Dear design office,

Our laboratory studies how a humanoid robot learns to grasp by touch. For its left arm we need a tendon-driven hand with four fingers and an opposing thumb. We and two partner groups will take three a year.

Each finger should bend at three joints, as ours do. Thumb and index do the fine work, so each must be commanded on its own, and the thumb must swing round the palm as well as bend. The other three fingers only help to hold. The fingers should settle round uneven things up to 50 mm across. Our controller must know where every joint is, and where fingers and palm are touched.

The hand should carry 0.3 kg in a wrapping grasp and press with 3 N at the tip of index or thumb. From open hand to fist may take 2.5 s. Please stay under 1 kg, 110 mm across the knuckles, and 220 mm along the arm with the fingers straight.

It bolts to a force sensor with four M4 threads on a 32 mm circle, a 12 mm pilot and a 3 mm dowel 11 mm from the centre. Sensor and arm are 40 mm in diameter for the first 50 mm. Our cabinet holds the electronics. It gives 12 V at 3 A for motors and 5 V for sensors, and takes two 14-way ribbon plugs and one 37-way D-sub.

The hand works indoors and is often laid on the bench on its little-finger edge. Students must be able to change a broken tendon without dismantling a finger.

We can pay about 25,000 euros a hand, with no separate bill for tooling. I gather that you cast, mould, print, machine, grind and form sheet, in house or nearby, and buy from the usual catalogues.

Kind regards

**Design reasoning**

**What 3 N at a fingertip asks**

1. The worst case is a straight digit with 3 N on its pad.
   - The index's middle joint sees 3 N × 44 mm. Its tip joint follows at 0.8 and adds 0.8 × 3 N × 19 mm, which makes 0.18 N m.
   - The thumb's three bending joints are also geared together, so its drive sees 3 N × (93 + 1.25 × 56.5 + 20.5) mm = 0.55 N m. This sizes the motors.

**Six motors for sixteen joints**

2. One gearmotor per joint gives full control. Sixteen 30 g motors weigh 480 g, half the allowed mass, and cost ten motors more. The plugs settle it: a motor with encoder needs four ways, besides 5 V and ground for each plug, so two 14-way plugs serve six. Two drive the thumb, two the index, and two the other three fingers together.

3. Motors in the forearm would lighten the hand, but their tendons would cross the wrist sensor and load it with their own pull. All six therefore sit in the hand: 13 mm coreless motors with 256:1 gearheads, giving 0.35 N m at 40 rpm.

4. Four motors stand parallel to the knuckle axis between two 3 mm decks. The decks are 53.5 mm apart and the motors 50 mm long, so spur gears suffice. Motors laid along the arm would need a bevel pair for each drive. The thumb's two lie on a strap above the upper deck.

**Tendons for the gaps, gears in the digits**

5. The middle joints' drives start at a cross shaft 29 mm behind the knuckles. An equal gear pair would need 29 mm wheels, cutting through the bar that holds the knuckles. A tendon needs only two 2.2 × 2.8 mm windows. Tendons run on to neither middle nor tip joints, where changing one would mean opening the finger. Module 0.5 gears go on from the knuckle.

6. The thumb's rotation has a tendon too. Gears on the same 20.5 mm centres would need a 26 mm wheel; the pulley's flange is 20 mm. The rated 0.5 N m pulls 0.5 / 0.00935 = 53 N, and the rope breaks at 300 N.

7. Each tendon is two strands with a swaged ball at both ends. The balls hook into keyholes from the drum's rim, so a strand is changed with drums and fingers in place. One drum of each pair is in two halves, which are turned against each other to take up slack.

**Fingers that settle by themselves**

8. Three fingers rigidly on one shaft would all stop when the first touches. A tension spring therefore joins each finger to its knuckle disc and yields 25° before a hard stop, at 30 N × 10.3 mm = 0.31 N m. A torsion coupling gives each finger's middle drive 25° as well, and closes at 0.265 N m. The thumb's bending motor has the same coupling.

9. Eleven Hall sensors read the joints beyond the springs. The thumb's rotation is read at its motor, and the four fingertips follow by gear ratio. Eighteen force films feel contact. These 29 signals leave eight ways of the D-sub for supply.

**Need against supply, before friction**

10. At 0.35 N m from each motor:
   - Thumb rotation: 3 N × 93 mm = 0.28 N m; 1.75:1 gives 0.61.
   - Thumb bending: 0.55; 2.34:1 gives 0.82. Friction leaves an estimated 0.66, and the current is limited to 0.6.
   - Index knuckle: at most 3 N × 84 mm = 0.25; 36:17 gives 0.74, limited to 0.3.
   - Index middle joint: 0.18; 36:17 gives 0.74, limited to 0.23.
   - Three knuckles: 0.9 together; 54:17 gives 1.11.
   - Three middle joints: 0.48 together; 40:17 gives 0.82.

**Materials that follow from the forces**

11. The group train's teeth carry 0.9 N m / 13.5 mm = 67 N, which puts an estimated 140 MPa on the pinion's roots. That is too much for brass in fatigue, so the trains of both group motors are 42CrMo4. The index's lighter wheels are brass. Inside the digits steel would short the sensors' ring magnets, so the trains in the first phalanges are phosphor bronze.

12. Phalanges and frame are 7075-T6. Printed nylon is cheaper, but its tolerance would swallow the 0.04 to 0.06 mm of backlash in a mesh. Castings would need patterns, and the same seats cut afterwards. At three hands a year and no tooling budget, frame, links and gears are cut from bar, plate and sheet.

**Making**

- Decks: all seats and dowel holes in one set-up, which holds the gear centres.
- Phalanges: milled; the first phalanges' pin holes are reamed before the forks are cut.
- Gears: turned, then hobbed on their bores or bearing seats.
- Knuckle, cross and thumb shafts: flats cut soft, then hardened and ground.
- Links, cranks, covers, tray lid and palm plate: laser cut; the plate is then rolled, bent and painted.
- Bought: gearmotors, bearings, bevel pair, rope, dowels, screws, magnets, films and connectors.

**Assembly and service**

1. Build each finger on the bench, with its gears timed in a jig that holds it straight.
2. Dowel three brackets to the knuckle bar. Fit bearings, drums, fingers and shaft while the bearing bond is wet, so that the shaft lines them up.
3. Build the frame round the cross shaft; add the upper deck, then the index finger.
4. Hook in the finger tendons, draw them taut and lock the take-ups.
5. Fit the tray's lid, the group wheel, the idlers and the gear tray, then the palm plate.
6. Bolt on the thumb unit, built complete with its two tendons.
7. Screw the adapter to the sensor first. The hand then goes on its spigot, held by four M3 screws that stand outside the sensor.
8. Fit the junction board. Six-way ribbons come from the motors, and each digit's lead has a slack loop at its base. A clamp on the wrist wall takes the pull of the outgoing leads.
9. Home the knuckles and the thumb's rotation on their stops.

**Check against the brief**

- 3 N at a fingertip: to be tested. A straight index asks 0.18 N m against 0.23 and a straight thumb 0.55 against 0.6, and friction in the digits' gears may use up both margins.
- 0.3 kg in a wrap: to be tested. Several digits share the 2.9 N of weight, and before friction even the weakest fingertip presses with about 2.5 N.
- Fist in 2.5 s: met, 1.9 s. The grouped middle joints take longest: their drive turns 190° at 102°/s, because it must follow the knuckles too.
- 1 kg: the budget is 750 g, and adding up the pieces gives an estimated 860 g. Both are inside; to be weighed.
- 220 mm along the arm: met, 204 mm from the thumb drive to the middle fingertip, with the fingers in line with the arm. 110 mm across the knuckles: met, 96 mm from the gear tray to the highest spring post.
- 50 mm objects: met in size, as thumb and index close on 59 mm. How well the fingers settle within their 25° of give is to be tested.
- Three joints a finger, separate thumb and index: met, with two motors each for thumb and index.
- Joint positions: met, as 11 sensors, one motor encoder and four gear ratios give all 16.
- Touch: missed. The little finger feels only at its tip; its other two links need a film each before release, and the middle one, too short for it, must become the ring finger's. The knuckle's end pin stops the first phalanx at closed whichever link follows, but whether the closed finger clears the palm with the longer one has to be worked out first. The 31 signals then leave six ways for supply.
- Sensor flange: met. The adapter has four M4 clearance holes on 32 mm, a 12 mm bore and a 3 mm dowel hole 11 mm from the centre.
- Arm clearance: met. The thumb drive reaches 25 mm behind the wrist face, and the upper deck, the nearest rigid part, clears the 40 mm arm by 6.7 mm.
- Supply: met, six limits of 0.5 A.
- Tendon-driven: missed in part. The finger knuckles' two drives are all gears; will the laboratory accept that? Its answer holds up release.
- Tendon change: fingers and drums stay in place; reaching the set screws in the finished palm is to be tested.
- Bench: the gear tray is the skid; whether the hand lies steady on it in every pose is to be tested.
- Price: not costed. Six motors, shared parts and no tooling serve it, but parts and hours have to be added up against the 25,000 euros before release.

Trade-offs I accept:
- The couplings have no give in opening, so the grouped fingers open on one finger's share of the current.
- With all three grouped fingers loaded, the middle one presses with about 2.5 N.

Dangers I don't accept, to be removed before release:
- The fingers' gears run in the open, as do the upper deck's and, despite its two acrylic covers, the thumb's. They can nip a student's skin. They need covers, whose room beside leads and neighbouring fingers has to be worked out.
- There are no brakes, so a power cut may drop the load on someone. If the dead hand can't hold 0.3 kg in a test, a barrier must keep people out from under the loaded hand, as the decks leave only 3.5 mm for brakes on the motors.
- The knuckle springs' hooks carry an estimated 1,400 MPa at the hard stop and may break in fatigue. Their life has to be worked out, then tested; if it is short, they need smaller hooks on tapered end coils, or thicker wire with more coils to keep the rate.

None of these changes is in the model yet: it still has the little finger's short middle link and the all-gear knuckle drives, and lacks that finger's two added films, the further gear covers and any barrier.

design.py (build123d, millimetres) builds the pieces and their assembly, and ends with product, the parts list, where each made piece names the folder of its shop programs. Its other words: bodies: what moves as one, the first standing still; joins: how the copies of a body hold; joints: a tree, each at 0 in the pose drawn; stops: copies that meet at the end of a range; loops: pins that close a linkage; couples: gears, screws, belts and cables; followers: pushed along until they touch; springs: their two ends; cables: drawn only; order: each copy with the way it comes from, and how far; show: about six seconds of the product at work; stands: false if it is held, hung or bolted down; mounted: what a wall, door or bench holds; part_of: the larger machine; yearly: how many are made in a year; spec: the ratings, loads, sizes and flows of such a product; drives: what moves each axis; tools: tool points with their payload. Part 1 of 4:

FILE: design.py
"""Babybot's left hand: five digits, sixteen joints, six gearmotors in the palm; gears, short tendons and springs lead to the links."""
import math
from collections import defaultdict, namedtuple
from contextlib import contextmanager
from functools import cache

from build123d import *


def polar(radius, angle, centre=(0, 0)):
    return (centre[0] + radius * math.cos(math.radians(angle)), centre[1] + radius * math.sin(math.radians(angle)))


def heading(a, b):
    return math.degrees(math.atan2(b[1] - a[1], b[0] - a[0]))


# ---- Fits and small parts
PLAY = 0.1  # between faces that run on each other
RUN = 0.03  # comes off a stud or spigot that runs or slides
SLIP = 0.01  # comes off a ground shaft, which is pushed through its bearings by hand
TIGHT = 0.03  # goes on a spigot that is pressed
LEAD = 0.3  # lead-in chamfer
CORNER = 2.1  # inside corners, for a 4 mm cutter
SMALL_CORNER = 1.05  # inside corners, for a 2 mm cutter
PIN = 3  # joint pins: ISO 2338 m6
PIN_SEAT, PIN_BORE = 2.98, 3.05  # reamed: pressed on a pin, running on a pin
SMALL_PIN = 2.02  # oversize: twice the tolerance of its seat, and 1% of strain
SMALL_SEAT, SMALL_SLIP, SMALL_BORE = 2, 2.03, 2.05  # reamed: pressed on a small pin, located by it, running on it
FLAT_L, FLAT_R = 3.2, {3: 1, 4: 1.5}  # a flat under each set screw and in each D bore
D_PLAY, D_LEAD = 0.03, 0.2  # goes on a broached D bore; its lead-in
BOND = 0.05  # glue gap, on the diameter of a seat
PITCH = {1.6: 0.35, 2: 0.4, 2.5: 0.45, 3: 0.5, 4: 0.7}
CLEAR = {1.6: 1.8, 2: 2.2, 3: 3.4, 4: 4.5}
SINK = {1.6: 3.1, 2: 4.5, 3: 6.75, 4: 9}  # countersinks
Bearing = namedtuple("Bearing", "bore d w")
BEARINGS = {"MR63": Bearing(3, 6, 2), "683": Bearing(3, 7, 2), "MF74": Bearing(4, 7, 2), "684": Bearing(4, 9, 2.5), "694": Bearing(4, 11, 4)}
RING_FLANGE_D, RING_FLANGE_T = 8.2, 0.6  # of an MF74
SHOULDER, INNER_RING = 0.8, 0.65  # how far a seat's shoulder reaches under the outer ring; the inner ring's wall
BUSH_D, BUSH_L = 4.5, 2
LARGE_MAGNET_D, MAGNET_H, RING_MAGNET_D = 3, 2, 8
LARGE_MAGNET_SEAT = LARGE_MAGNET_D + BOND
BASE_MAGNET_D, BASE_MAGNET_BORE, TIP_MAGNET_D, TIP_MAGNET_H = 10, 6, 6, 1  # the thumb's two rings
FILM, FILM_L, FILM_W = 0.3, 7, 4.6  # force-sensing film

# ---- Gears and tendons
MODULE, BACKLASH, ROOT_FILLET = 0.5, 0.02, 0.06  # each gear is thinned by BACKLASH: 0.08 modules a mesh
KNUCKLE_BACKLASH = 0.04  # for the wheels on the knuckle shafts: their centres may close by 0.08, and the dowels let them move by 0.02
SMALL, LARGE = 20, 25  # teeth in the digits
PINION, IDLER, WHEEL, CROSS_WHEEL, GROUP_WHEEL = 17, 32, 36, 40, 54  # teeth in the palm
PALM_FACE, GROUP_FACE = 3.5, 3  # the group wheel leaves room for the tray's lid
# Case-hardened: at the thumb's rated 0.6 N m a tooth carries 79 N, with 160 MPa at the root and 910 on the flank; 230 and 1090 at the peak, against 430 and 1500
BEVEL_MODULE, BEVEL_PINION, BEVEL_WHEEL, BEVEL_FACE = 0.6, 15, 30, 3.2
# A tendon is two strands, one to close and one to open, each with a ball swaged on both ends. A ball is hooked in from the drum's rim, so a strand is fitted or changed
# with the drums in place; its way in leans away from the pull, and the next piece covers it. One drum of each pair is in two halves, which are turned against each other and locked
ROPE = 0.7  # over its nylon coat; breaks at 300 N, and carries 55 N at most at the rated torques
BALL_SEAT, ROPE_SLOT, ROPE_GAP, ENTRY_LEAN = 1.7, 1.1, 0.9, 30  # for balls of 1.6
KEYHOLE_ANGLE = 115  # the strands cross in lanes of their own, and stay wound for 150 degrees each way from the middle of a drum's travel
PULLEY_D, SHAFT_PULLEY_D, MOTOR_PULLEY_D, CARRIER_PULLEY_D = 11, 13, 10, 18
LANE, RIM_T, RIM_H = 1.2, 0.5, 0.8
PULLEY_W = 2 * (LANE + RIM_T)
UPPER_SIDE, UPPER_DEPTH, LANE_GAP = -1, 2, 0.7  # in a drum with two lanes the upper strand's keyhole ends under its ball, and the rope's gaps end above that strand


def centres(a, b):
    return MODULE * (a + b) / 2


# ---- Gearmotor, 13 mm, 256:1
MOTOR_D, MOTOR_L, GEARHEAD_L, ENCODER_L = 13, 50, 21, 5
MOTOR_PILOT, MOTOR_PCD, MOTOR_SHAFT = 5, 9.5, 3
SHAFT_L = {"Short motor shaft": 9.2, "Long motor shaft": 17, "Stayed motor shaft": 21}  # three models to order
SHAFT_FLAT = {"Short motor shaft": (2.5, 9.2), "Long motor shaft": (13, 17), "Stayed motor shaft": (15.8, 19)}  # from the motor's face
MOTOR_NM, MOTOR_PEAK_NM = 0.35, 0.5
FINGERTIP_N = 3

# ---- Digits. Heights count from a finger's lower face; its back is +y, the thumb's -y
CHEEK, FIRST_H, OUTER_H = 2, 14, 12
THUMB_LOW, THUMB_H, THUMB_ROOF = -2, 14.4, 11.5
TRAIN_Z, TRAIN_FACE = 4.2, 2.3  # the gear train in the first phalanx
ROOF, RECESS_Z = 9.5, 11.5
LUG_Z, LUG_TOP, LUG_R, LUG_BORE = 6.6, 9.3, 5.5, 5
FIRST_BACK, FIRST_FRONT, FIRST_END_R, FIRST_WALL = 9, 7.5, 6, 1.5
THUMB_BACK = 8.5
MIDDLE_BACK, MIDDLE_FRONT, MIDDLE_END_R, MIDDLE_SLANT = 8.3, 7, 5.5, 25
END_BACK, END_FRONT, END_SLANT = 7, 6.4, 5
GAP = 0.3  # between a link's round end and the next link
FORK_END, FORK_FRONT = 11.3, 10.8  # the first phalanx is open so far from each pin
TONGUE_R, TONGUE_FORK, TONGUE_TOP = 3.7, 6.3, OUTER_H - CHEEK - PLAY
CRANK_X = centres(SMALL, LARGE)
CRANK_R, CRANK_T, CRANK_Z, CRANK_HUB, EYE_R = 4, 2.5, 3.8, 2.9, 1.9
LINK_T, LINK_Z, LINK_W = 1.5, 2.2, 2.4
LOBE = {1: 127, -1: 60}  # where the link takes hold of the end phalanx
SUN_FACE, PLANET_FACE = 2.8, 2
PAD_L, PAD_FRONT, PAD_SEAT, PAD_STEP, PAD_NOSE, PAD_EDGE = 14, 6.3, 1.2, 1.8, 6, 2
PAD_RAMP = (10.8, 8.3)  # from the tip to the two ends of the pad's step
PAD_SCREWS = [(-4, OUTER_H / 2 + side * 3) for side in (-1, 1)]
TIP_FILM, CUSHION_D, CUSHION_H = 7, 7.5, 1  # on the pad's face
THUMB_NOSE = 1.5
IDLER_RISE = 1  # lifts a long finger's large idlers off the front wall
LONG_STEP = math.sqrt(centres(SMALL, LARGE) ** 2 - IDLER_RISE ** 2)
FIRST_L, LONG_FIRST_L = 4 * centres(SMALL, SMALL), 4 * LONG_STEP
THUMB_FIRST_L = 2 * centres(LARGE, LARGE) + centres(SMALL, LARGE)
IDLERS = {FIRST_L: [(10, 0, SMALL), (20, 0, SMALL), (30, 0, SMALL)],
          LONG_FIRST_L: [(LONG_STEP, IDLER_RISE, LARGE), (2 * LONG_STEP, 0, SMALL), (3 * LONG_STEP, IDLER_RISE, LARGE)],
          THUMB_FIRST_L: [(12.5, 0, LARGE), (25, 0, LARGE)]}
IDLER_HUB, SUN_FLAT, SUN_HUB = 3.6, 5, 7.6
SUN_ANGLE = 17 * 360 / LARGE  # the set screw of the thumb's sun looks out of the base fork
SUN_TOP = THUMB_ROOF - PLAY - TRAIN_Z
SUN_SHOULDER = SUN_TOP - MAGNET_H
SUN_SCREW_Z = (TRAIN_FACE + SUN_SHOULDER) / 2
# The Hall sensor of a knuckle runs between two pairs of magnets in the bracket's arms, north poles inward on one side and south poles on the other: +6 to -6 mT,
# 0.09 mT a degree or more. That of a middle joint reads a ring, magnetised across, on the joint wheel: +4 to -4 mT, 0.07 mT a degree or more
BRACKET_MAGNETS = [polar(6, side * 65 - 12) for side in (-1, 1)]
# Each of the thumb's sensors passes from a north pole to a south pole, and is between them at the middle of its range. Base: a ring on the sun and the two magnets of a sensor disc,
# 4.5 mT each way, 0.11 mT a degree or more. Middle: a sensor disc, 3.3 and 0.06. Tip: a ring on its pin, 6 and 0.15
DISC_MAGNETS = [polar(3.9, side * 60) for side in (-1, 1)]
BASE_DISC_ANGLE, MIDDLE_DISC_ANGLE = 32, 64
HALL_W, HALL_T, HALL_INSET, HALL_Y = 5.4, 0.4, 5.5, 6.1
FINGER_SOCKET, FILM_PADS = 16.5, 13.5  # from the knuckle and from the middle joint
LEAD_D, LEAD_Z, GROOVE_X, GROOVE_DEPTH, LEAD_CLIP = 1, 10.5, (10, 18), 0.8, (13.5, 12.4)  # a wire clip squeezes a finger's lead in a groove of the first phalanx's back
LEAD_TIES, LEAD_TIE_ANGLE = {"little": 25, "ring": 34, "middle": 51, "index": 57}, 50  # heights at which the leads are tied to M3
LEAD_LOOPS = {"little": (-5, 19, 19.5), "ring": (-5, 19, 39), "middle": (-5, 19, 60.5), "index": (-2, 26, 71)}  # the crown of each lead's loop, which keeps it slack and off the gears when the knuckle is closed
FINGER_PITCH, LITTLE_Z = 23, 7
STRAIGHT = 30  # heading of a straight finger
THUMB_BASE, THUMB_Z = (-54.5, -50), 72.5

Digit = namedtuple("Digit", "z back lengths heading middle tip")
DIGITS = {"index": Digit(LITTLE_Z + 3 * FINGER_PITCH, 1, (FIRST_L, 25, 26), -5, 25, 20),
          "middle": Digit(LITTLE_Z + 2 * FINGER_PITCH, 1, (LONG_FIRST_L, 29, 26), -40, 29, 23),
          "ring": Digit(LITTLE_Z + FINGER_PITCH, 1, (LONG_FIRST_L, 25, 26), -48, 23, 18),
          "little": Digit(LITTLE_Z, 1, (FIRST_L, 21, 21), -64, 11, 9),
          "thumb": Digit(THUMB_Z, -1, (THUMB_FIRST_L, 36, 27.5), -41, 29, 14)}

GROUP = ("little", "ring", "middle")
DISC_HEADING = {digit: DIGITS["little" if digit in GROUP else digit].heading for digit in (*GROUP, "index")}
HELD_BACK = {digit: DIGITS[digit].heading - course for digit, course in DISC_HEADING.items()}
MID_TRAVEL = -65  # heading of a middle phalanx, halfway between a straight finger and a closed one
WOUND = {digit: DIGITS[digit].heading - DIGITS[digit].middle - MID_TRAVEL for digit in DISC_HEADING}  # how far a finger's two drums stand from the middle of their travel

# ---- Knuckle: bracket, disc and spring
KNUCKLE_SHAFT, KNUCKLE_BORE, KNUCKLE_SEAT = 4, 4.05, 5.5
KNUCKLE_TRAVEL, END_PIN_R, END_PIN_ANGLE = 100, 6.1, 120  # a pin in the bracket runs in a notch of the lower cheek
BRACKET_R, BRACKET_BACK, BRACKET_SLOT, ARM = 8, -15, -9.5, 2
BRACKET_SCREW_Y, BRACKET_SCREW_Z = 3.5, 4.2
BRACKET_DOWELS = (BRACKET_SCREW_Z, 8.6)
ROPE_Z, WINDOW_Y, WINDOW_W, WINDOW_H = 8.2, 5.5, 2.2, 2.8  # a way for each strand
DRUM_SEAT, DRUM_SHOULDER, DRUM_Z, DRUM_TOP = 6, 7.5, 6.7, FIRST_H - CHEEK - ARM - 2 * PLAY
DISC_D, DISC_H, DISC_Z, DISC_SCREW = 16, 4, 14.2, 90
GIVE = 25  # degrees that a knuckle's spring yields before its hard stop: 30 N and 0.31 N m, with 740 MPa of shear in its coils and 1380 of bending in its hooks
STOP_R, STOP_W = 5.3, SMALL_PIN + 2 * PLAY
POST, EAR_R, POST_L, POST_RISE, POST_HEAD, POST_CENTRE = (16, -9.3), 2.3, 8, 5, 3.6, 1.4
ANCHOR_R, ANCHOR_DEPTH, ANCHOR_HOLE = 11.4, 2.2, 4
ANCHOR_ANGLE = heading((0, 0), POST) - 56  # the spring lies near a tangent, and clears the disc at full stretch
SPRING_D, SPRING_WIRE, SPRING_COILS, SPRING_PRELOAD, SPRING_Z = 4.5, 0.8, 14.75, 0.6, 16.4
HOOK = (SMALL_PIN + SPRING_WIRE) / 2  # from a post's axis to the end of the spring

# ---- Spring coupling of a middle joint: take-up drum, pulley, torsion spring and collar with two dogs
COUPLING_GIVE, COIL_PRELOAD = 25, 16  # degrees; at 6.5 N mm each, the dogs close at 0.265 N m
FLANGE_D, FLANGE_T = PULLEY_D + 2 * RIM_H, 2.6
TAKE_UP_T, TAKE_UP_SLEEVE = 2.2, 5
HUB_D, HUB_H, DOG_H = 8.4, 2, 2.1
DOG_ANGLE = (360 - COUPLING_GIVE) / 2
COIL_R, COIL_WIRE, COIL_BEND, COIL_LEG, COIL_TURNS = 5.2, 1.3, 1.4, 1.4, 2
COIL_START = heading((0, 0), (COIL_R, COIL_BEND))
NOTCH_W, NOTCH_R, NOTCH_DEPTH = 1.6, 4.6, 1.5
COIL_ROOM = 2 * HUB_H + DOG_H + PLAY
COLLAR_T = round(FINGER_PITCH - 2 * (LANE + FLANGE_T + COIL_ROOM), 1)  # the little and the ring finger share one collar
COUPLING_L = LANE + FLANGE_T + COIL_ROOM + COLLAR_T  # from the collar's back to the middle between the lanes
SPACER_D, COLLAR_SCREWS, LOCK_ANGLE = 4.3, (180, 90), 60
INDEX_COLLAR, GROUP_COLLAR = (STRAIGHT + 180 + WOUND[digit] - DOG_ANGLE for digit in ("index", "ring"))  # clocks each pulley as its knuckle drum is


# ---- Palm. along(u, v): u along a straight finger, v toward its back
def along(u, v):
    return polar(v, STRAIGHT + 90, polar(u, STRAIGHT))


DECK_T, LOWER_DECK_Z, UPPER_DECK_Z = 3, 7, 63.5
DECK_TOP, ROOM_Z = UPPER_DECK_Z + DECK_T, LOWER_DECK_Z + DECK_T
ROOM_H = UPPER_DECK_Z - ROOM_Z
DECK_RIM, DECK_CORNER, BACKING_S = 3.5, 3.1, 3  # both decks bear behind the palm plate from BACKING_S on
UPPER_WINDOW = [(-69, -37), (-56, -37), (-56, -14.5), (-37.5, -12), (-40, 1.5), (-69, -7)]
LOWER_WINDOW = [(-69.5, -37), (-61.5, -37), (-56, -28), (-63.5, -24), (-63.5, -14), (-56, -9.5), (-57, -3.5), (-69.5, -7.5)]
BAR_T, BAR_W, TENON_H, TENON_SLOT, BAR_FOOT_W, BAR_FOOT_H = 4, 21, 1.5, 11, 28, 3
BAR_SCREWS, BAR_DOWELS, FOOT_DOWELS = ([(BRACKET_BACK - BAR_T / 2, side * v) for side in (-1, 1)] for v in (8, 2.9, 12))
DECK_NOSE, DECK_HEEL = (-10.5, 16), 1  # the lower deck covers the idlers, and reaches past the wall's countersinks
DOWEL_HOLE = 4
BRIDGE_Z, BRIDGE_T = DIGITS["index"].z + ROPE_Z + TAKE_UP_T + PLAY, 2.5
CROSS_SHAFT, CROSS_DISTANCE = 3, 29
CROSS = along(-CROSS_DISTANCE, 0)
LOW_GEAR_Z, SLEEVE_Z, INDEX_GEAR_Z = 3.1, 66.9, 72.2
STUD_SEAT, STUD_D, STUD_HEAD, STUD_HEAD_H, STUD_HUB = 4, 5, 7, 0.8, 7.5
STUD_COLLAR, STUD_FOOT, IDLER_LIP, IDLER_LIP_T = 5.2, 1, 13, 0.5  # of the idlers on ball bearings
LOW_HUB, WHEEL_WEB, WHEEL_RIM = 7.5, 1.2, 2.2
WHEEL_HOLE, WHEEL_HOLES = 4, [polar(4.9, 72 * k) for k in range(1, 5)]  # lighten the shaft wheel
TRAY_FLOOR, TRAY_WALL, TRAY_BEVEL, TRAY_TOP = 1, 1, 2, LOWER_DECK_Z - 2 * PLAY
TRAY_WAIST, TRAY_WAIST_R = along(-16.5, -11.5), 5  # keeps all but a corner of the tray behind the palm plate
TRAY_LEDGE = LOW_GEAR_Z + PALM_FACE - BEARINGS["694"].w
LID_T, LID_EDGE, LID_SCREWS, LID_EAR = 0.5, -11.8, [(0, 17), (-7, 17)], 2.4
LID_Z = TRAY_TOP - LID_T
LOW_END = TRAY_FLOOR + 2 * PLAY  # of the group's shaft and the cross shaft
STAY_WALL, STAY_ROOF, STAY_SCREWS, STAY_ANGLE = 0.55, 1, (-7.5, -12.5), {"M3": 35, "M4": 0}  # the outer bearings of M3 and M4
STAY_H = UPPER_DECK_Z + SHAFT_L["Short motor shaft"] + STAY_ROOF - DECK_TOP
CAP_D, CAP_H = 5.5, 1.5
IDLER_A = polar(centres(GROUP_WHEEL, IDLER), 164)
IDLER_B = polar(centres(IDLER, IDLER), 196, IDLER_A)
IDLER_C = polar(centres(CROSS_WHEEL, IDLER), 190, CROSS)
INDEX_IDLER = polar(centres(WHEEL, LARGE), 148)
M3_AT = polar(centres(LARGE, PINION), 180, INDEX_IDLER)
M4_AT = polar(centres(WHEEL, PINION), 208, CROSS)
M5_AT = polar(centres(IDLER, PINION), 205, IDLER_B)
M6_AT = polar(centres(IDLER, PINION), 185, IDLER_C)
WALL_X, WALL_T, WALL_Y, WALL_W = -75, 4, -22, 37
WALL_SCREWS = [(WALL_X + WALL_T / 2, WALL_Y + side * 13) for side in (-1, 1)]
CLAMP_X, CLAMP_Y, CLAMP_L, CLAMP_H, CLAMP_SPAN = 34, -2.5, 26, 4.8, 21  # the clamp for the outgoing leads stands on an ear of the wall
WALL_WINDOWS = [(0, side * 14.5, 31, 8.4) for side in (-1, 1)] + [(side * 13.2, 0, 4.6, 15) for side in (-1, 1)] + [(23.5, CLAMP_Y, 10, 19)]  # middle, width and height
CLAMP_WAYS, CLAMP_WAY_H = {"ribbons": (-3.5, 9.4), "cable": (5.3, 4.6)}, 3.3  # middle and width
WRIST_T, WRIST_SPIGOT, WRIST_PILOT, WRIST_NOTCH = 3.5, 16, 12, 15
WRIST_SCREWS = [(a * 8, b * 22.5) for a, b in ((1, 1), (-1, 1), (-1, -1), (1, -1))]
SENSOR_HOLES, SENSOR_DOWEL = [polar(16, 45 + 90 * k) for k in range(4)], (11, 0)
BACK_AT, BACK_ANGLE = (-50.5, 4), 20  # middle of the two back posts
BACK_POST_W, BACK_POST_T, BACK_SPAN, BACK_SLOT_W, BACK_SLOT_L = 6, 4, 32, 2.8, 30
BACK_SCREWS = [polar(side * BACK_SPAN / 2, BACK_ANGLE, BACK_AT) for side in (-1, 1)]
BOARD_W, BOARD_H, BOARD_T, BOARD_RISE, BOARD_SHIFT, BOARD_GAP = 48, 45, 1.6, 36, 5, 2.5
SOCKETS = {"M1": (11.2, 18.3), "M2": (-1.2, 18.3), "index": (-17.4, 12), "M6": (4.6, 11.3), "M5": (17, 11.3), "middle": (-17.4, 6.5), "thumb": (-3, 5.1), "palm": (12.4, 5.1),
           "ring": (-17.4, 1), "sensors": (1, -2.4), "little": (-17.4, -4.5), "motors A": (-12, -11), "motors B": (11.2, -11), "M3": (-1.2, -18.3), "M4": (11.2, -18.3)}
BOARD_SPACER_D = 4
BOARD_SCREWS = [(BOARD_SHIFT + a * BACK_SPAN / 2, b * BOARD_RISE / 2) for a in (-1, 1) for b in (-1, 1)]

# ---- Palm plate: in the flat, s runs from the knuckle edge to the wrist, and z up
PLATE_AT, PLATE_ANGLE, PLATE_T, PLATE_BEND_R = (-3.3, -22.3), 14, 1, 1
ROLL_S, ROLL_R, ROLL_ANGLE = 29, 36, 22
PLATE_EDGE = [(2, 78, 0), (28, 78, 0), (28, 72, 1), (38, 72, 3), (52, 57, 8), (82, 54, 2), (83, 36, 30), (80, 8.5, 8), (51, 8.5, 0), (46, 7, 20), (-1, 7, 1.5), (-1, 48, 30)]
PLATE_HOLES = [(7, 21, 9), (22.5, 22, 9), (38, 24, 9), (56, 26.5, 8.5), (70, 28, 6.5), (7, 39, 9), (22.5, 39, 9), (38, 39, 9), (56, 40.5, 8.5), (70, 40.5, 6.5),
               (8.5, 56.5, 9), (23, 53, 7), (38, 54, 7), (11.5, 71, 9), (27, 66, 7)]
PALM_FILMS = [(15, 31.5), (15, 47.5), (26.5, 30.5), (26.5, 46), (47, 52)]
LIP_Z, LIP_ANGLE, LIP_L = 78, 20, 6
TAB_W, TAB_R, TOP_TAB_S, TOP_TAB_L, TOP_TAB_HOLE = 7, 2.5, 18, 4.4, 2.3
FOOT_S, FOOT_L, FOOT_HOLE = 55, 7.5, 4.5
FOOT_Z = LOWER_DECK_Z + PLATE_BEND_R

# ---- Thumb carrier and strap; y and z count from the rotation axis
AXIS_Y, AXIS_Z = THUMB_BASE[1], 79
CARRIER_X, CARRIER_W, CARRIER_PLATE = -95.5, 17, 2.5
BLOCK_LOW, BLOCK_TOP, BLOCK_T, FRONT_BLOCK_X = -12, 8, 6.5, -74.2
BLOCK_SCREW_Y, PULLEY_SCREW_Y, BLOCK_LIP = 5, 6.3, 0.5
NOTCH_X, NOTCH_Y, GUIDE_X = (CARRIER_X + BLOCK_T, -79), -7.2, -63.5
GUIDE_W, GUIDE_PAD, GUIDE_FOOT, GUIDE_LEG, GUIDE_HEAD, GUIDE_ANGLE, GUIDE_TURN = 2.6, 4.4, 8, 6.5, 1.5, 70, 195  # behind the thumb's wires
GUIDE_TIE, TAPE_W, TAPE_T = 4, 1.3, 0.3  # lacing tape
STRAP_X, STRAP_T, STRAP_TOP, STRAP_FOOT, STRAP_END = -88.8, 8, 10, 10, 46
STRAP_STEP_Y, STRAP_STEP, STRAP_HOLE_Y, STRAP_HOLE_D = 39, 0.5, 42.5, 2
ROPE_ROOM, MOTOR_WEB = 3.4, {"M1": 2, "M2": 3.6}  # M2's web holds a bearing
EYE_D, BOSS_D, BOSS_X = 13.5, 11.5, -74.4
M1_Y, M2_Y = 20.5, 38
STRAP_SCREWS, STRAP_DOWELS = ([(-83.5, AXIS_Y + y) for y in row] for row in ((14, 29.3), (21.5, M2_Y)))
THUMB_ROPE_X = STRAP_X + ROPE_ROOM - PLAY - TAKE_UP_T
THUMB_SHAFT_ANGLE, THUMB_COLLAR = 258, -80  # with rotation and bending at the middle of their ranges, both drums of the bending tendon are at the middle of their wrap
M2_STAY_SCREWS, M2_STAY_FOOT, M2_STAY_T = [(side * 3.5, -9.7) for side in (-1, 1)], 2.8, 2.8
M2_STAY_L = round(STRAP_X - THUMB_ROPE_X + COUPLING_L + 2 * PLAY, 1)
THUMB_SHAFT, THUMB_SPIGOT, THUMB_SHAFT_L = 4, 3, 31
THUMB_SHAFT_X = CARRIER_X + BLOCK_T - BLOCK_LIP - BEARINGS["684"].w
CARRIER_FLANGE, CARRIER_RIM_T, CARRIER_FLANGE_T = 20, 1.6, 1
CARRIER_ROPE_X = CARRIER_X - CARRIER_RIM_T - LANE
NOSE_D, NOSE_EAR, NOSE_L = 10, 4, round(STRAP_X + ROPE_ROOM - CARRIER_ROPE_X - PULLEY_W / 2 - PLAY, 1)
BEVEL_TAIL, BEVEL_SCREW = 13, 11.2  # from the apex to the pinion's end and to its set screw
TIE_X, TIE_WIRES, TIE_ANGLE = -69, 7.6, 120
LOOP_TIE, LOOP_TIE_ANGLE, BUNDLE_D = (-54, -34, 88.5), 52, 2.6  # on the loop of the thumb's wires
BEVEL_BACK, BEVEL_TOP, BEVEL_HUB = 5.8, 3.4, 7  # from the apex to the wheel's back and to its face; its hub
THUMB_FLOOR, SUN_Z = AXIS_Z - BEVEL_BACK - THUMB_Z, THUMB_Z + TRAIN_Z - AXIS_Z
HUB_SCREW_ANGLE, HUB_SCREW_Z = 250, (THUMB_LOW + THUMB_FLOOR) / 2  # a set screw in the lower cheek locks the bevel wheel's hub
BASE_PIN, BASE_PIN_END, THRUST_D = 4, 13.5, 5.5
SENSOR_DISC_D, SENSOR_DISC_H = 12, 2
COVER_T = 1.5
COVER_START = 9
FIRST_COVER_SCREWS = {(20.5, 4.6): None, (12, -5.8): 65, (26, -5.4): 90}  # each with the heading of its wire clip, if it has one
ROOT_SCREW = (5.8, -6.7)  # one above and one below, clear of the planet's teeth
MIDDLE_COVER_SCREWS = {ROOT_SCREW: None, (20.5, -5.5): None, (24.5, 3.6): -90}
THUMB_BOARD_L = 9
BASE_BOARD, MIDDLE_BOARD, TIP_BOARD = (13.8, 3.6), (12.5, 3), (32, 1)
CLIP_L, CLIP_W, CLIP_T, CLIP_RISE = 4.5, 3.6, 0.5, 1.5

# ---- What lies by the hand
FRUIT_AT, FRUIT_D, FRUIT_H = (47.9, -55.1, 89.2), 59, 48
HOOD_AT, HOOD_ANGLE, HOOD_TILT, HOOD_W, HOOD_L, HOOD_H = (-118, 16, -0.25), -53, 20, 69, 42, 15
HEADER_AT, HEADER_ANGLE, HEADER_W, HEADER_L, HEADER_H = (-116.5, -7), -52, 29.5, 12, 9


# ================================================================ Sketch and feature helpers
def outward(a, b):
    """The heading of the normal on the tangent from one circle (x, y, r) to the next."""
    return heading(a, b) - math.degrees(math.acos((a[2] - b[2]) / math.dist(a[:2], b[:2])))


def wrap(*circles):
    """The outline round circles (x, y, r), taken anticlockwise; r = 0 is a corner, r < 0 a hollow."""
    normals = [outward(a, b) for a, b in zip(circles, circles[1:] + circles[:1])]
    with BuildSketch() as sketch:
        with BuildLine():
            for k, here in enumerate(circles):
                after, r = circles[(k + 1) % len(circles)], here[2]
                if r:
                    turn = (normals[k] - normals[k - 1]) % 360 - (360 if r < 0 else 0)
                    ThreePointArc(*(polar(r, normals[k - 1] + turn * part, here) for part in (0, 0.5, 1)))
                Line(polar(r, normals[k], here), polar(after[2], normals[k], after))
        make_face()
    return sketch.sketch


def rounded(*corners):
    """A polygon (x, y, r), taken anticlockwise, with a radius at each corner."""
    circles = []
    for k, corner in enumerate(corners):
        way_in = heading(corners[k - 1], corner)
        turn = (heading(corner, corners[(k + 1) % len(corners)]) - way_in + 180) % 360 - 180
        r = math.copysign(corner[2], turn)
        circles.append((*polar(r / math.cos(math.radians(turn / 2)), way_in + turn / 2 + 90, corner), r))
    return wrap(*circles)


def box(x0, y0, x1, y1, r=0):
    return rounded((x0, y0, r), (x1, y0, r), (x1, y1, r), (x0, y1, r))


def circle(d):
    with BuildSketch() as sketch:
        Circle(d / 2)
    return sketch.sketch


def handed(back, *points):
    """The points of a finger's outline, or their mirror image for the thumb."""
    return points if back > 0 else tuple((x, -y, r) for x, y, r in reversed(points))


def pad(sketch, start, end, plane=Plane.XY, mode=Mode.ADD):
    extrude(plane.offset(start) * sketch, end - start, dir=plane.z_dir, mode=mode)


def pocket(sketch, start, end, plane=Plane.XY):
    pad(sketch, start, end, plane, Mode.SUBTRACT)


def profile(*points):
    """Half a section (diameter, z), to be revolved about z."""
    with BuildSketch(Plane.XZ) as sketch:
        Polygon(*[(d / 2, z) for d, z in points], align=None)
    return sketch.sketch


def turned(*points):
    revolve(profile(*points), Axis.Z)


def stepped(*steps, lead=LEAD):
    """A turned shaft from (diameter, from, to) steps, chamfered at both ends."""
    points = [point for d, z0, z1 in steps for point in ((d, z0), (d, z1))]
    (d0, z0), (d1, z1) = points[0], points[-1]
    turned((0, z0), (d0 - 2 * lead, z0), (d0, z0 + lead), *points[1:-1], (d1, z1 - lead), (d1 - 2 * lead, z1), (0, z1))


def hole(d, at, depth, way=(0, 0, -1), lead=0.0, core=None):
    """A hole from the point at; lead chamfers its mouth, and core is the (diameter, depth) of the pilot below a thread."""
    mouth = [(d + 2 * lead, 0), (d, lead)] if lead else [(d, 0)]
    floor = [(core[0], depth), core, (0, core[1])] if core else [(0, depth)]
    plane = Plane(origin=at, z_dir=way)
    revolve(plane.location * profile((0, 0), *mouth, (d, depth), *floor), Axis(at, way), mode=Mode.SUBTRACT)


def seat(d, xy, top, low, lead=LEAD):
    """A reamed hole along z, with a lead-in at the top."""
    hole(d, (*xy, top), top - low, lead=lead)


def tapped(d, at, depth, way=(0, 0, -1)):
    hole(d, at, depth, way, core=(d - PITCH[d], depth + 2 * PITCH[d]))


def countersunk(d, at, depth, way=(0, 0, -1)):
    hole(CLEAR[d], at, depth, way, lead=(SINK[d] - CLEAR[d]) / 2)


def radial(d, angle, z, outer, inner):
    """A set screw's tapped hole, from radius outer in to radius inner."""
    hole(d, (*polar(outer, angle), z), outer - inner, (*polar(-1, angle), 0))


def half_tooth(teeth, radius, backlash, module=MODULE):
    """Half the angle of a 20 degree involute tooth at that radius."""
    pitch = module * teeth / 2
    involute = lambda r: math.tan(a := math.acos(min(1, pitch * math.cos(math.radians(20)) / r))) - a
    return math.degrees((math.pi * module / 2 - backlash) / (2 * pitch) + involute(pitch) - involute(radius))


@cache
def gear(teeth, backlash=BACKLASH):
    pitch = MODULE * teeth / 2
    root, tip = pitch - 1.25 * MODULE, pitch + MODULE
    flank = lambda side, middle: [polar(r, middle + side * (half_tooth(teeth, r, backlash) + math.degrees(ROOT_FILLET / r) * (r == root))) for r in (root, pitch, tip)]
    with BuildSketch() as sketch:
        with BuildLine():
            for k in range(teeth):
                rising, falling, after = flank(-1, 360 * k / teeth), flank(1, 360 * k / teeth), flank(-1, 360 * (k + 1) / teeth)
                ThreePointArc(*rising)
                Line(rising[2], falling[2])
                ThreePointArc(*falling[::-1])
                Line(falling[0], after[0])
        make_face()
    return sketch.sketch


def tip_radius(teeth):
    return MODULE * (teeth / 2 + 1)


def keyhole(d, side, depth=None):
    """The cuts of a strand's anchor, each with its depth under the drum's face: the ball's way in from the rim, and the gap by which the rope follows it and leaves along a chord.
    A drum with two lanes is cut deeper, for each strand to its own lane, and has a slot that takes the rope down there."""
    if depth and side == UPPER_SIDE:
        depth = UPPER_DEPTH
    r, half, out = d / 2 - BALL_SEAT, BALL_SEAT / 2, d / 2 + 1
    wall = r - ROPE_SLOT / 2 + half
    cuts = {"ball's way": (wrap((r, 0, half), (*polar(2 * BALL_SEAT, side * ENTRY_LEAN, (r, 0)), half)), depth or BALL_SEAT),
            "rope's gap": (wrap(*handed(side, (wall, 0, half), (wall, -out, half), (out, -out / 2, half), (out, 0, half))), LANE_GAP if depth else ROPE_GAP)}
    if depth:
        cuts["rope's slot"] = wrap((r, 0, ROPE_SLOT / 2), (r, -side * out, ROPE_SLOT / 2)), depth
    return {what: (Rot(0, 0, side * KEYHOLE_ANGLE) * sketch, deep) for what, (sketch, deep) in cuts.items()}


def anchors(d, side, face, way, depth=None):
    """Cuts a keyhole into a drum's face, upward (1) or downward (-1)."""
    for sketch, deep in keyhole(d, side, depth).values():
        pocket(sketch, *sorted((face, face + way * deep)))


def drum(d, low, top):
    """Two lanes between two rims, with the keyholes open to the top."""
    rim = d + 2 * RIM_H
    turned((0, low), (rim, low), (rim, low + RIM_T), (d, low + RIM_T), (d, top - RIM_T), (rim, top - RIM_T), (rim, top), (0, top))
    for side in (-1, 1):
        anchors(d, side, top, -1, top - low - RIM_T)


def d_section(d):
    """For a shaft whose flat looks to +x."""
    return circle(d + D_PLAY) & box(-d, -d, FLAT_R[d] + D_PLAY / 2, d)


def d_lead(d):
    """The chamfer of the hole that the broach starts from."""
    return d / 2 + D_LEAD - FLAT_R[d]


def d_bore(d, low, top):
    bore(2 * FLAT_R[d], low, top, d_lead(d))
    pocket(d_section(d), low, top)


def bearing_seat(kind, at, through, way=(0, 0, -1), depth=None):
    """A seat with a glue gap and a shoulder for the outer ring; the hole behind it goes so deep."""
    size = BEARINGS[kind]
    hole(size.d + BOND, at, depth or size.w, way, LEAD)
    hole(size.d - 2 * SHOULDER, at, through, way)


def bore(d, low, top, lead=LEAD):
    """The bore of a turned piece, with a lead-in at both ends."""
    revolve(profile((0, low), (d + 2 * lead, low), (d, low + lead), (d, top - lead), (d + 2 * lead, top), (0, top)), Axis.Z, mode=Mode.SUBTRACT)


def bore_from_below(d, low, top):
    hole(d, (0, 0, low), top - low, (0, 0, 1), LEAD)


SIDE = Plane(origin=(0, 0, 0), x_dir=(1, 0, 0), z_dir=(0, -1, 0))  # sketches in x, z; depths count toward -y
ENDWISE = Plane.YZ  # sketches in y, z; depths count along x


def slots(table):
    """Cuts each side view from +y down to its floor."""
    for sketch, floor in table.values():
        pocket(sketch, -FIRST_BACK, -floor, SIDE)


# ================================================================ Phalanges
def first_outline(length, back, depth):
    return wrap(*handed(back, (0, 0, FIRST_FRONT), (length - 8, -FIRST_FRONT, 0), (length, 0, FIRST_END_R), (length + 0.5, depth - 1, 1), (6, depth - 8, 8)))


def sun_recess(length, back):
    return wrap(*handed(back, (length - 13.7, -14, 0), (length + 10, -14, 0), (length + 10, 14, 0), (length - 1.8, 14, 0)))


def first_slots(length):
    """The channel for the idlers, open to the back, and a fork at each end, with the y of their floors."""
    return {"channel": (box(0, CHEEK, length + 11, ROOF), FIRST_WALL - FIRST_FRONT),
            "knuckle fork": (box(-13, CHEEK, FORK_END, FIRST_H - CHEEK, CORNER), -FIRST_FRONT - PLAY),
            "outer fork": (box(length - FORK_FRONT, CHEEK, length + 12, ROOF, CORNER), -FIRST_FRONT - PLAY)}


def end_notch():
    """The bracket's pin meets one end with the finger straight, and the other with it closed."""
    r, start, end = SMALL_CORNER, END_PIN_ANGLE, END_PIN_ANGLE + KNUCKLE_TRAVEL
    rim = [(*polar(FIRST_BACK + r, start + KNUCKLE_TRAVEL * k / 4), r) for k in range(5)]
    return wrap((*polar(END_PIN_R, start), r), *rim, (*polar(END_PIN_R, end), r), (0, 0, r + PLAY - END_PIN_R))


def lead_groove():
    return wrap(*[(x, LEAD_Z, LEAD_D / 2 + PLAY) for x in GROOVE_X])


def first_phalanx(length):
    fork_top = FIRST_H - CHEEK
    with BuildPart() as part:
        pad(first_outline(length, 1, FIRST_BACK), 0, FIRST_H)
        fillet_y = -FIRST_FRONT - CORNER
        pad(wrap((POST[0] - 6, -FIRST_FRONT, 0), (POST[0] - 4.7, fillet_y, -CORNER), (*POST, EAR_R), (POST[0] + 4.7, fillet_y, -CORNER),
                 (POST[0] + 6, -FIRST_FRONT, 0), (POST[0], -5, 0)), fork_top, FIRST_H)
        pocket(sun_recess(length, 1), RECESS_Z, FIRST_H)
        slots(first_slots(length))
        pocket(end_notch(), 0, CHEEK)
        seat(KNUCKLE_SEAT, (0, 0), FIRST_H, 0)
        seat(PIN_SEAT, (length, 0), RECESS_Z, 0)
        for xy in [idler[:2] for idler in IDLERS[length]] + [(-STOP_R, 0), (STOP_R, 0), POST]:
            seat(SMALL_SEAT, xy, FIRST_H, 0 if xy[0] > STOP_R else fork_top)
        pocket(lead_groove(), -FIRST_BACK, GROOVE_DEPTH - FIRST_BACK, SIDE)
        tapped(1.6, (LEAD_CLIP[0], FIRST_BACK, LEAD_CLIP[1]), 4.1, (0, -1, 0))
    return part.part


def make_first_phalanx():
    return first_phalanx(FIRST_L)


def make_long_first_phalanx():
    return first_phalanx(LONG_FIRST_L)


def thumb_slots():
    """The channel for the bevel wheel and the idlers, open to the palm side, and a fork at each end."""
    length, floor = THUMB_FIRST_L, THUMB_FLOOR
    channel = rounded((-13, floor, 0), (9.2, floor, CORNER), (10.6, CHEEK, 0), (length + 11, CHEEK, 0), (length + 11, ROOF, 0), (10.3, ROOF, 0), (8.6, THUMB_ROOF, CORNER), (-13, THUMB_ROOF, 0))
    return {"channel": (channel, FIRST_WALL - THUMB_BACK),
            "base fork": (box(-13, floor, 7, THUMB_ROOF, CORNER), -THUMB_BACK - PLAY),
            "outer fork": (box(length - 2, CHEEK, length + 12, ROOF, CORNER), -THUMB_BACK - PLAY)}


def make_thumb_first_phalanx():
    length, floor = THUMB_FIRST_L, THUMB_FLOOR
    with BuildPart() as part:
        pad(first_outline(length, -1, THUMB_BACK), THUMB_LOW, THUMB_H)
        pocket(sun_recess(length, -1), RECESS_Z, THUMB_H)
        slots(thumb_slots())
        seat(KNUCKLE_SEAT, (0, 0), THUMB_H, THUMB_ROOF)
        hole(BEVEL_HUB, (0, 0, floor), floor - THUMB_LOW)
        radial(1.6, HUB_SCREW_ANGLE, HUB_SCREW_Z, FIRST_FRONT, BEVEL_HUB / 2 - LEAD)
        seat(PIN_SEAT, (length, 0), RECESS_Z, THUMB_LOW)
        for x, y, _ in IDLERS[length]:
            seat(SMALL_SEAT, (x, y), THUMB_H, THUMB_LOW)
        for xy in FIRST_COVER_SCREWS:
            hole(1.6, (*xy, THUMB_H), THUMB_H - ROOF)
    return part.part


def slanted(y, distance, slant):
    """The corner at y of the face with which a link passes the round end of the link before it."""
    return ((distance - y * math.sin(math.radians(slant))) / math.cos(math.radians(slant)), y, 0)


def middle_root():
    return [slanted(y, FIRST_END_R + GAP, MIDDLE_SLANT) for y in (-MIDDLE_FRONT, MIDDLE_BACK)]


def middle_outline(length, back):
    front, rear = middle_root()
    return wrap(*handed(back, front, (length, 0, MIDDLE_END_R), (length + 3, END_BACK - 0.8, 1), rear))


def middle_slots(length, back):
    """The slot for the crank and link, and the fork for the end phalanx."""
    return {"link slot": (box(0, CHEEK, length + 10, LUG_Z), -CRANK_HUB - 0.4),
            "fork": (box(length - TONGUE_FORK, CHEEK, length + 11, OUTER_H - CHEEK, CORNER), -MIDDLE_FRONT if back > 0 else -MIDDLE_BACK)}


def planet_room():
    room = MODULE * (LARGE / 2 + 1) + GAP
    return wrap((CRANK_X, 0, room), (CRANK_X + room, 12, 0), (CRANK_X - room, 12, 0))


def middle_phalanx(length, back):
    low, top = (0, OUTER_H) if back > 0 else (THUMB_LOW, THUMB_H)
    with BuildPart() as part:
        pad(middle_outline(length, back), low, top)
        pad(wrap(*handed(back, (0, 0, LUG_R), *middle_root())), LUG_Z, LUG_TOP)
        slots(middle_slots(length, back))
        if back < 0:
            pocket(planet_room(), OUTER_H, top)
            for xy in MIDDLE_COVER_SCREWS:
                tapped(1.6, (*xy, top), 5.1)
            tapped(1.6, (*ROOT_SCREW, low), 5.1, (0, 0, 1))
        seat(LUG_BORE, (0, 0), LUG_TOP, LUG_Z, 0.2)
        seat(BUSH_D, (CRANK_X, 0), OUTER_H, low)
        seat(BUSH_D, (length, 0), top, low)
    return part.part


def make_middle_phalanx():
    return middle_phalanx(DIGITS["index"].lengths[1], 1)


def make_long_middle_phalanx():
    return middle_phalanx(DIGITS["middle"].lengths[1], 1)


def make_short_middle_phalanx():
    return middle_phalanx(DIGITS["little"].lengths[1], 1)


def make_thumb_middle_phalanx():
    return middle_phalanx(DIGITS["thumb"].lengths[1], -1)


def end_root():
    return [slanted(y, MIDDLE_END_R + GAP, END_SLANT) for y in (-END_FRONT, END_BACK)]


def end_outline(length, back):
    """Stepped for the pad, which is screwed down on the seat and clears the step."""
    heel, step_y, nose = length - PAD_L - 2 * PLAY, 2 * PLAY - PAD_STEP, length + (0 if back > 0 else THUMB_NOSE)
    ramp = [length - x - PLAY for x in PAD_RAMP]
    return rounded(*handed(back, end_root()[0], (heel, -END_FRONT, 0), (heel, step_y, 2.3), (ramp[0], step_y, 2), (ramp[1] - PLAY, PAD_SEAT, 2.3), (nose, PAD_SEAT, 0),
                           (nose, END_BACK, 3.5 if back > 0 else 0), end_root()[1]))


def tongue(back):
    """With the eye for the link."""
    return wrap((0, 0, TONGUE_R), *handed(back, *end_root()), (*polar(CRANK_R, LOBE[back]), EYE_R + PLAY))


def thumb_nose():
    r = (THUMB_H - THUMB_LOW) / 2
    return wrap((-TONGUE_R, THUMB_LOW, 0), (DIGITS["thumb"].lengths[2] + THUMB_NOSE - r - PLAY, THUMB_LOW + r, r), (-TONGUE_R, THUMB_H, 0))


def end_phalanx(length, back):
    low, top = (0, OUTER_H) if back > 0 else (THUMB_LOW, THUMB_H)
    eye = polar(CRANK_R, LOBE[back])
    with BuildPart() as part:
        pad(end_outline(length, back), low, top)
        if back < 0:
            pad(thumb_nose(), -10, 10, SIDE, Mode.INTERSECT)
        pad(tongue(back), CRANK_Z, TONGUE_TOP)
        seat(PIN_SEAT, (0, 0), TONGUE_TOP, CRANK_Z)
        seat(SMALL_SEAT, eye, TONGUE_TOP, CRANK_Z, 0.2)
        for x, z in PAD_SCREWS:
            countersunk(1.6, (length + x, back * END_BACK, z), END_BACK - PAD_SEAT, (0, -back, 0))
    return part.part


def make_end_phalanx():
    return end_phalanx(DIGITS["index"].lengths[2], 1)


def make_short_end_phalanx():
    return end_phalanx(DIGITS["little"].lengths[2], 1)


def make_thumb_end_phalanx():
    return end_phalanx(DIGITS["thumb"].lengths[2], -1)


def pad_outline():
    return rounded((-PAD_L, -PAD_FRONT, 0), (0, -PAD_FRONT, PAD_NOSE), (0, PAD_SEAT, 0), (-PAD_RAMP[1], PAD_SEAT, 2.3), (-PAD_RAMP[0], -PAD_STEP, CORNER), (-PAD_L, -PAD_STEP, CORNER))


def make_tip_pad():
    with BuildPart() as part:
        pad(pad_outline(), 0, OUTER_H)
        rim = [e for e in part.edges() if e.bounding_box().size.Z < 0.01 and (e.center().Y < -PAD_FRONT + 0.01 or e.center().X > -3)]
        fillet(rim, PAD_EDGE)
        for x, z in PAD_SCREWS:
            tapped(1.6, (x, PAD_SEAT, z), 2.9, (0, -1, 0))
    return part.part


# ================================================================ Gears, links and pins of the digits
def link(digit):
    """Keeps the end phalanx parallel to the crank."""
    length = DIGITS[digit].lengths[1] - CRANK_X
    waist = LINK_W / 2 + 1.5
    inset = math.sqrt((EYE_R + 1.55) ** 2 - waist ** 2)
    with BuildPart() as part:
        pad(wrap((0, 0, EYE_R), (inset, -waist, -1.5), (length - inset, -waist, -1.5), (length, 0, EYE_R), (length - inset, waist, -1.5), (inset, waist, -1.5)), 0, LINK_T)
        for x in (0, length):
            hole(SMALL_BORE, (x, 0, LINK_T), LINK_T)
    return part.part


def make_link():
    return link("index")


def make_long_link():
    return link("middle")


def make_short_link():
    return link("little")


def make_thumb_link():
    return link("thumb")


def make_crank():
    with BuildPart() as part:
        pad(wrap((0, 0, CRANK_HUB), (CRANK_R, 0, EYE_R + PLAY)), 0, CRANK_T)
        hole(PIN_SEAT, (0, 0, CRANK_T), CRANK_T)
        hole(SMALL_SEAT, (CRANK_R, 0, CRANK_T), CRANK_T)
    return part.part


def spur(teeth, face, d, hubs=(), bored=bore, backlash=BACKLASH):
    """A spur gear from z = 0 to face, with a bore of d and hubs (diameter, from, to)."""
    with BuildPart() as part:
        pad(gear(teeth, backlash), 0, face)
        for hub, low, top in hubs:
            turned((0, low), (hub, low), (hub, top), (0, top))
        size = part.part.bounding_box()
        bored(d, round(size.min.Z, 3), round(size.max.Z, 3))
    return part.part


def make_sun_gear():
    return spur(SMALL, SUN_FACE, PIN_SEAT)


def make_planet_gear():
    return spur(LARGE, PLANET_FACE, PIN_SEAT)


def make_small_idler():
    return spur(SMALL, TRAIN_FACE, SMALL_BORE, [(IDLER_HUB, CHEEK + PLAY - TRAIN_Z, ROOF - PLAY - TRAIN_Z)])


def make_large_idler():
    return spur(LARGE, TRAIN_FACE, SMALL_BORE, [(IDLER_HUB, CHEEK + PLAY - TRAIN_Z, ROOF - PLAY - TRAIN_Z)])


def make_joint_wheel():
    """Pressed into the middle phalanx; it is that joint's bearing too."""
    return spur(SMALL, LUG_Z - TRAIN_Z, PIN_BORE, [(LUG_BORE + TIGHT, CHEEK + PLAY - TRAIN_Z, ROOF - PLAY - TRAIN_Z)])


def make_free_wheel():
    return spur(SMALL, TRAIN_FACE, DRUM_SEAT)

def make_knuckle_drum():
    """Pressed into the free wheel, whose bearing it is; the bracket's upper arm covers its keyholes."""
    with BuildPart() as part:
        drum(PULLEY_D, DRUM_Z, DRUM_TOP)
        turned((0, TRAIN_Z), (DRUM_SEAT + TIGHT, TRAIN_Z), (DRUM_SEAT + TIGHT, TRAIN_Z + TRAIN_FACE), (DRUM_SHOULDER, TRAIN_Z + TRAIN_FACE), (DRUM_SHOULDER, DRUM_Z), (0, DRUM_Z))
        bore_from_below(KNUCKLE_BORE, TRAIN_Z, DRUM_TOP)
    return part.part


def sun_flat():
    return Rot(0, 0, -SUN_ANGLE) * box(-10, -10, -SUN_FLAT, 10)


def make_thumb_sun():
    """The base pin slides through its D bore, and a set screw takes up the play. Its back is cut away for the bevel pinion, and its spigot carries a ring magnet."""
    with BuildPart() as part:
        add(spur(LARGE, TRAIN_FACE, BASE_PIN, [(SUN_HUB, 0, SUN_SHOULDER), (BASE_MAGNET_BORE - PLAY, 0, SUN_TOP)], d_bore))
        pocket(sun_flat(), 0, TRAIN_FACE)
        radial(2, 0, SUN_SCREW_Z, SUN_HUB / 2, 0)
    return part.part


def sleeve(outer, inner, length):
    with BuildPart() as part:
        stepped((outer, 0, length), lead=0.2)
        hole(inner, (0, 0, length), length)
    return part.part


def make_bush():
    return sleeve(BUSH_D + TIGHT, PIN_BORE, BUSH_L)


def make_knuckle_bush():
    """The finger turns on it as its spring yields."""
    return sleeve(KNUCKLE_SEAT + TIGHT, KNUCKLE_BORE, CHEEK)


def make_thrust_bush():
    """The bevel wheel's upper bush; its flange keeps the sun off the wheel's teeth."""
    flange = SUN_Z - PLAY + BEVEL_TOP
    with BuildPart() as part:
        stepped((BUSH_D + TIGHT, -BUSH_L, 0), (THRUST_D, 0, flange), lead=0.2)
        hole(PIN_BORE, (0, 0, flange), flange + BUSH_L)
    return part.part


def headed_pin(length):
    """Its head stands on z = 0, with a centre hole."""
    with BuildPart() as part:
        stepped((SMALL_PIN, -length, 0), (POST_HEAD, 0, 1))
        revolve(profile((0, 1 - POST_CENTRE / 2), (POST_CENTRE, 1), (0, 1)), Axis.Z, mode=Mode.SUBTRACT)
    return part.part


def make_idler_pin():
    return headed_pin(FIRST_H)


def make_spring_post():
    return headed_pin(POST_L)


# ================================================================ Knuckles
def rope_windows(z):
    return [Pos(side * WINDOW_Y, z + ROPE_Z) * box(-WINDOW_W / 2, -WINDOW_H / 2, WINDOW_W / 2, WINDOW_H / 2, SMALL_CORNER) for side in (-1, 1)]


def bracket_slot():
    return box(BRACKET_SLOT, TRAIN_Z - PLAY, 12, FIRST_H - TRAIN_Z + PLAY, CORNER)


def make_knuckle_bracket():
    low, top = CHEEK + PLAY, FIRST_H - CHEEK - PLAY
    with BuildPart() as part:
        pad(wrap((0, 0, BRACKET_R), (BRACKET_BACK, BRACKET_R, 0), (BRACKET_BACK, -BRACKET_R, 0)), low, top)
        pocket(bracket_slot(), -BRACKET_R, BRACKET_R, SIDE)
        for window in rope_windows(0):
            pocket(window, BRACKET_BACK, BRACKET_SLOT + CORNER, ENDWISE)
        hole(BEARINGS["MF74"].d + BOND, (0, 0, top), top - low)
        for z, way in ((top, (0, 0, -1)), (low, (0, 0, 1))):
            hole(RING_FLANGE_D + PLAY, (0, 0, z), RING_FLANGE_T, way)
        for xy in BRACKET_MAGNETS:
            hole(LARGE_MAGNET_SEAT, (*xy, top), top - low)
        hole(SMALL_SEAT, (*polar(END_PIN_R, END_PIN_ANGLE), low), ARM, (0, 0, 1), 0.2)
        for side in (-1, 1):
            tapped(2, (BRACKET_BACK, side * BRACKET_SCREW_Y, BRACKET_SCREW_Z), 4.6, (1, 0, 0))
        for z in BRACKET_DOWELS:
            hole(SMALL_SEAT, (BRACKET_BACK, 0, z), 3.6, (1, 0, 0))
    return part.part


def stop_slots():
    """Two stop pins rest at one end of these slots, and meet the other at full load."""
    with BuildSketch() as sketch:
        for start in (1, 181):
            SlotArc(CenterArc((0, 0), STOP_R, start, GIVE - 2, mode=Mode.PRIVATE), STOP_W)
    return sketch.sketch


def make_knuckle_disc():
    with BuildPart() as part:
        stepped((DISC_D, 0, DISC_H))
        bore(KNUCKLE_SHAFT, 0, DISC_H)
        pocket(stop_slots(), 0, STOP_W)
        radial(2.5, DISC_SCREW, DISC_H / 2, DISC_D / 2, 0)
        radial(SMALL_SEAT, ANCHOR_ANGLE, SPRING_Z - DISC_Z, DISC_D / 2, DISC_D / 2 - ANCHOR_HOLE)
    return part.part


def anchor(held):
    """Where the spring hangs on the disc, seen from a finger that is held back by so many degrees."""
    return polar(ANCHOR_R, ANCHOR_ANGLE - held)


def spring_length(held):
    return round(math.dist(anchor(held), POST) + 2 * HOOK, 2)


def knuckle_spring(held):
    length, slant = spring_length(held), heading(anchor(held), POST) - heading((0, 0), anchor(held))
    with BuildPart() as part:
        turned((SPRING_D - 2 * SPRING_WIRE, 0), (SPRING_D, 0), (SPRING_D, length), (SPRING_D - 2 * SPRING_WIRE, length))
        for z, way in ((HOOK, (0, *polar(1, slant)[::-1])), (length - HOOK, (1, 0, 0))):
            hole(SMALL_BORE, Vector(0, 0, z) - Vector(way) * SPRING_D, 2 * SPRING_D, way)
    return part.part


def make_knuckle_spring():
    return knuckle_spring(0)


def make_ring_knuckle_spring():
    return knuckle_spring(HELD_BACK["ring"])


def make_middle_knuckle_spring():
    return knuckle_spring(HELD_BACK["middle"])


def under_screw(d, z):
    return d, z - FLAT_L / 2, z + FLAT_L / 2


Shaft = namedtuple("Shaft", "steps flats")  # both as (diameter, from, to); all flats look to +x, and those for D bores run out at an end
DISC_MIDDLE, LOW_FLAT = DISC_Z + DISC_H / 2, LOW_GEAR_Z + PALM_FACE + PLAY - LOW_END
THUMB_SHOULDER = THUMB_BASE[0] - BEVEL_TAIL - THUMB_SHAFT_X
SHAFTS = {
    "group": Shaft([(KNUCKLE_SHAFT, 0, DIGITS["middle"].z + DISC_Z + DISC_H - LOW_END)],
                   [(KNUCKLE_SHAFT, -2, LOW_FLAT), *(under_screw(KNUCKLE_SHAFT, DIGITS[digit].z + DISC_MIDDLE - LOW_END) for digit in GROUP)]),
    "index": Shaft([(KNUCKLE_SHAFT, 0, DIGITS["index"].z + DISC_Z + DISC_H - INDEX_GEAR_Z)],
                   [(KNUCKLE_SHAFT, -2, PALM_FACE + PLAY), under_screw(KNUCKLE_SHAFT, DIGITS["index"].z + DISC_MIDDLE - INDEX_GEAR_Z)]),
    "cross": Shaft([(CROSS_SHAFT, 0, BRIDGE_Z + BRIDGE_T + CAP_H - LOW_END)],
                   [(CROSS_SHAFT, -2, LOW_FLAT), *(under_screw(CROSS_SHAFT, DIGITS[digit].z + ROPE_Z - COUPLING_L + COLLAR_T / 2 - LOW_END) for digit in ("ring", "middle"))]),
    "thumb": Shaft([(THUMB_SHAFT, 0, THUMB_SHOULDER), (THUMB_SPIGOT, THUMB_SHOULDER, THUMB_SHAFT_L)],
                   [(THUMB_SHAFT, -2, STRAP_X + ROPE_ROOM - THUMB_SHAFT_X), (THUMB_SPIGOT, THUMB_SHOULDER, THUMB_SHAFT_L + 2)]),
}


def shaft_flat(low, top):
    """Seen along x."""
    return box(-5, low, 5, top, 1.3)


def flatted(shaft):
    """Hardened and ground; with its set screws loosened it pulls out by hand."""
    with BuildPart() as part:
        stepped(*[(d - SLIP, low, top) for d, low, top in shaft.steps])
        for d, low, top in shaft.flats:
            pocket(shaft_flat(low, top), FLAT_R[d], d, ENDWISE)
    return part.part


def make_group_shaft():
    return flatted(SHAFTS["group"])


def make_index_shaft():
    return flatted(SHAFTS["index"])


# ================================================================ Drives in the palm
def make_cross_shaft():
    return flatted(SHAFTS["cross"])


def make_pinion():
    """Its D bore carries the torque, and retaining compound takes up the play."""
    return spur(PINION, PALM_FACE, MOTOR_SHAFT, bored=d_bore)


def make_shaft_wheel():
    """Its D bore carries the torque; the set screw only keeps it on, and lies in the part of the rim that never meshes."""
    with BuildPart() as part:
        add(spur(WHEEL, PALM_FACE, KNUCKLE_SHAFT, bored=d_bore, backlash=KNUCKLE_BACKLASH))
        radial(1.6, 0, PALM_FACE / 2, tip_radius(WHEEL), 0)
        for xy in WHEEL_HOLES:
            hole(WHEEL_HOLE, (*xy, PALM_FACE), PALM_FACE)
    return part.part


def wheel_recess(teeth, hub=LOW_HUB):
    return circle(MODULE * teeth - 2 * WHEEL_RIM) - circle(hub)


def hubbed_wheel(teeth, d, face, backlash):
    with BuildPart() as part:
        add(spur(teeth, face, d, [(LOW_HUB, LOW_END - LOW_GEAR_Z, 0)], d_bore, backlash))
        pocket(wheel_recess(teeth), 0, face - WHEEL_WEB)
    return part.part


def make_group_wheel():
    return hubbed_wheel(GROUP_WHEEL, KNUCKLE_SHAFT, GROUP_FACE, KNUCKLE_BACKLASH)


def make_cross_wheel():
    return hubbed_wheel(CROSS_WHEEL, CROSS_SHAFT, PALM_FACE, BACKLASH)


def make_palm_idler():
    """Bonded on a 694 bearing, which takes the 150 N of its two meshes."""
    low = TRAY_LEDGE - IDLER_LIP_T - LOW_GEAR_Z
    with BuildPart() as part:
        pad(gear(IDLER), 0, PALM_FACE)
        turned((0, low), (IDLER_LIP, low), (IDLER_LIP, 0), (0, 0))
        bearing_seat("694", (0, 0, PALM_FACE), PALM_FACE - low)
    return part.part


def make_index_idler():
    """So tall that the pinion can sit close to its motor, and the wheel above the middle finger's disc."""
    return spur(LARGE, INDEX_GEAR_Z + PALM_FACE - SLEEVE_Z, STUD_D, [(STUD_HUB, DECK_TOP + PLAY - SLEEVE_Z, 0)])
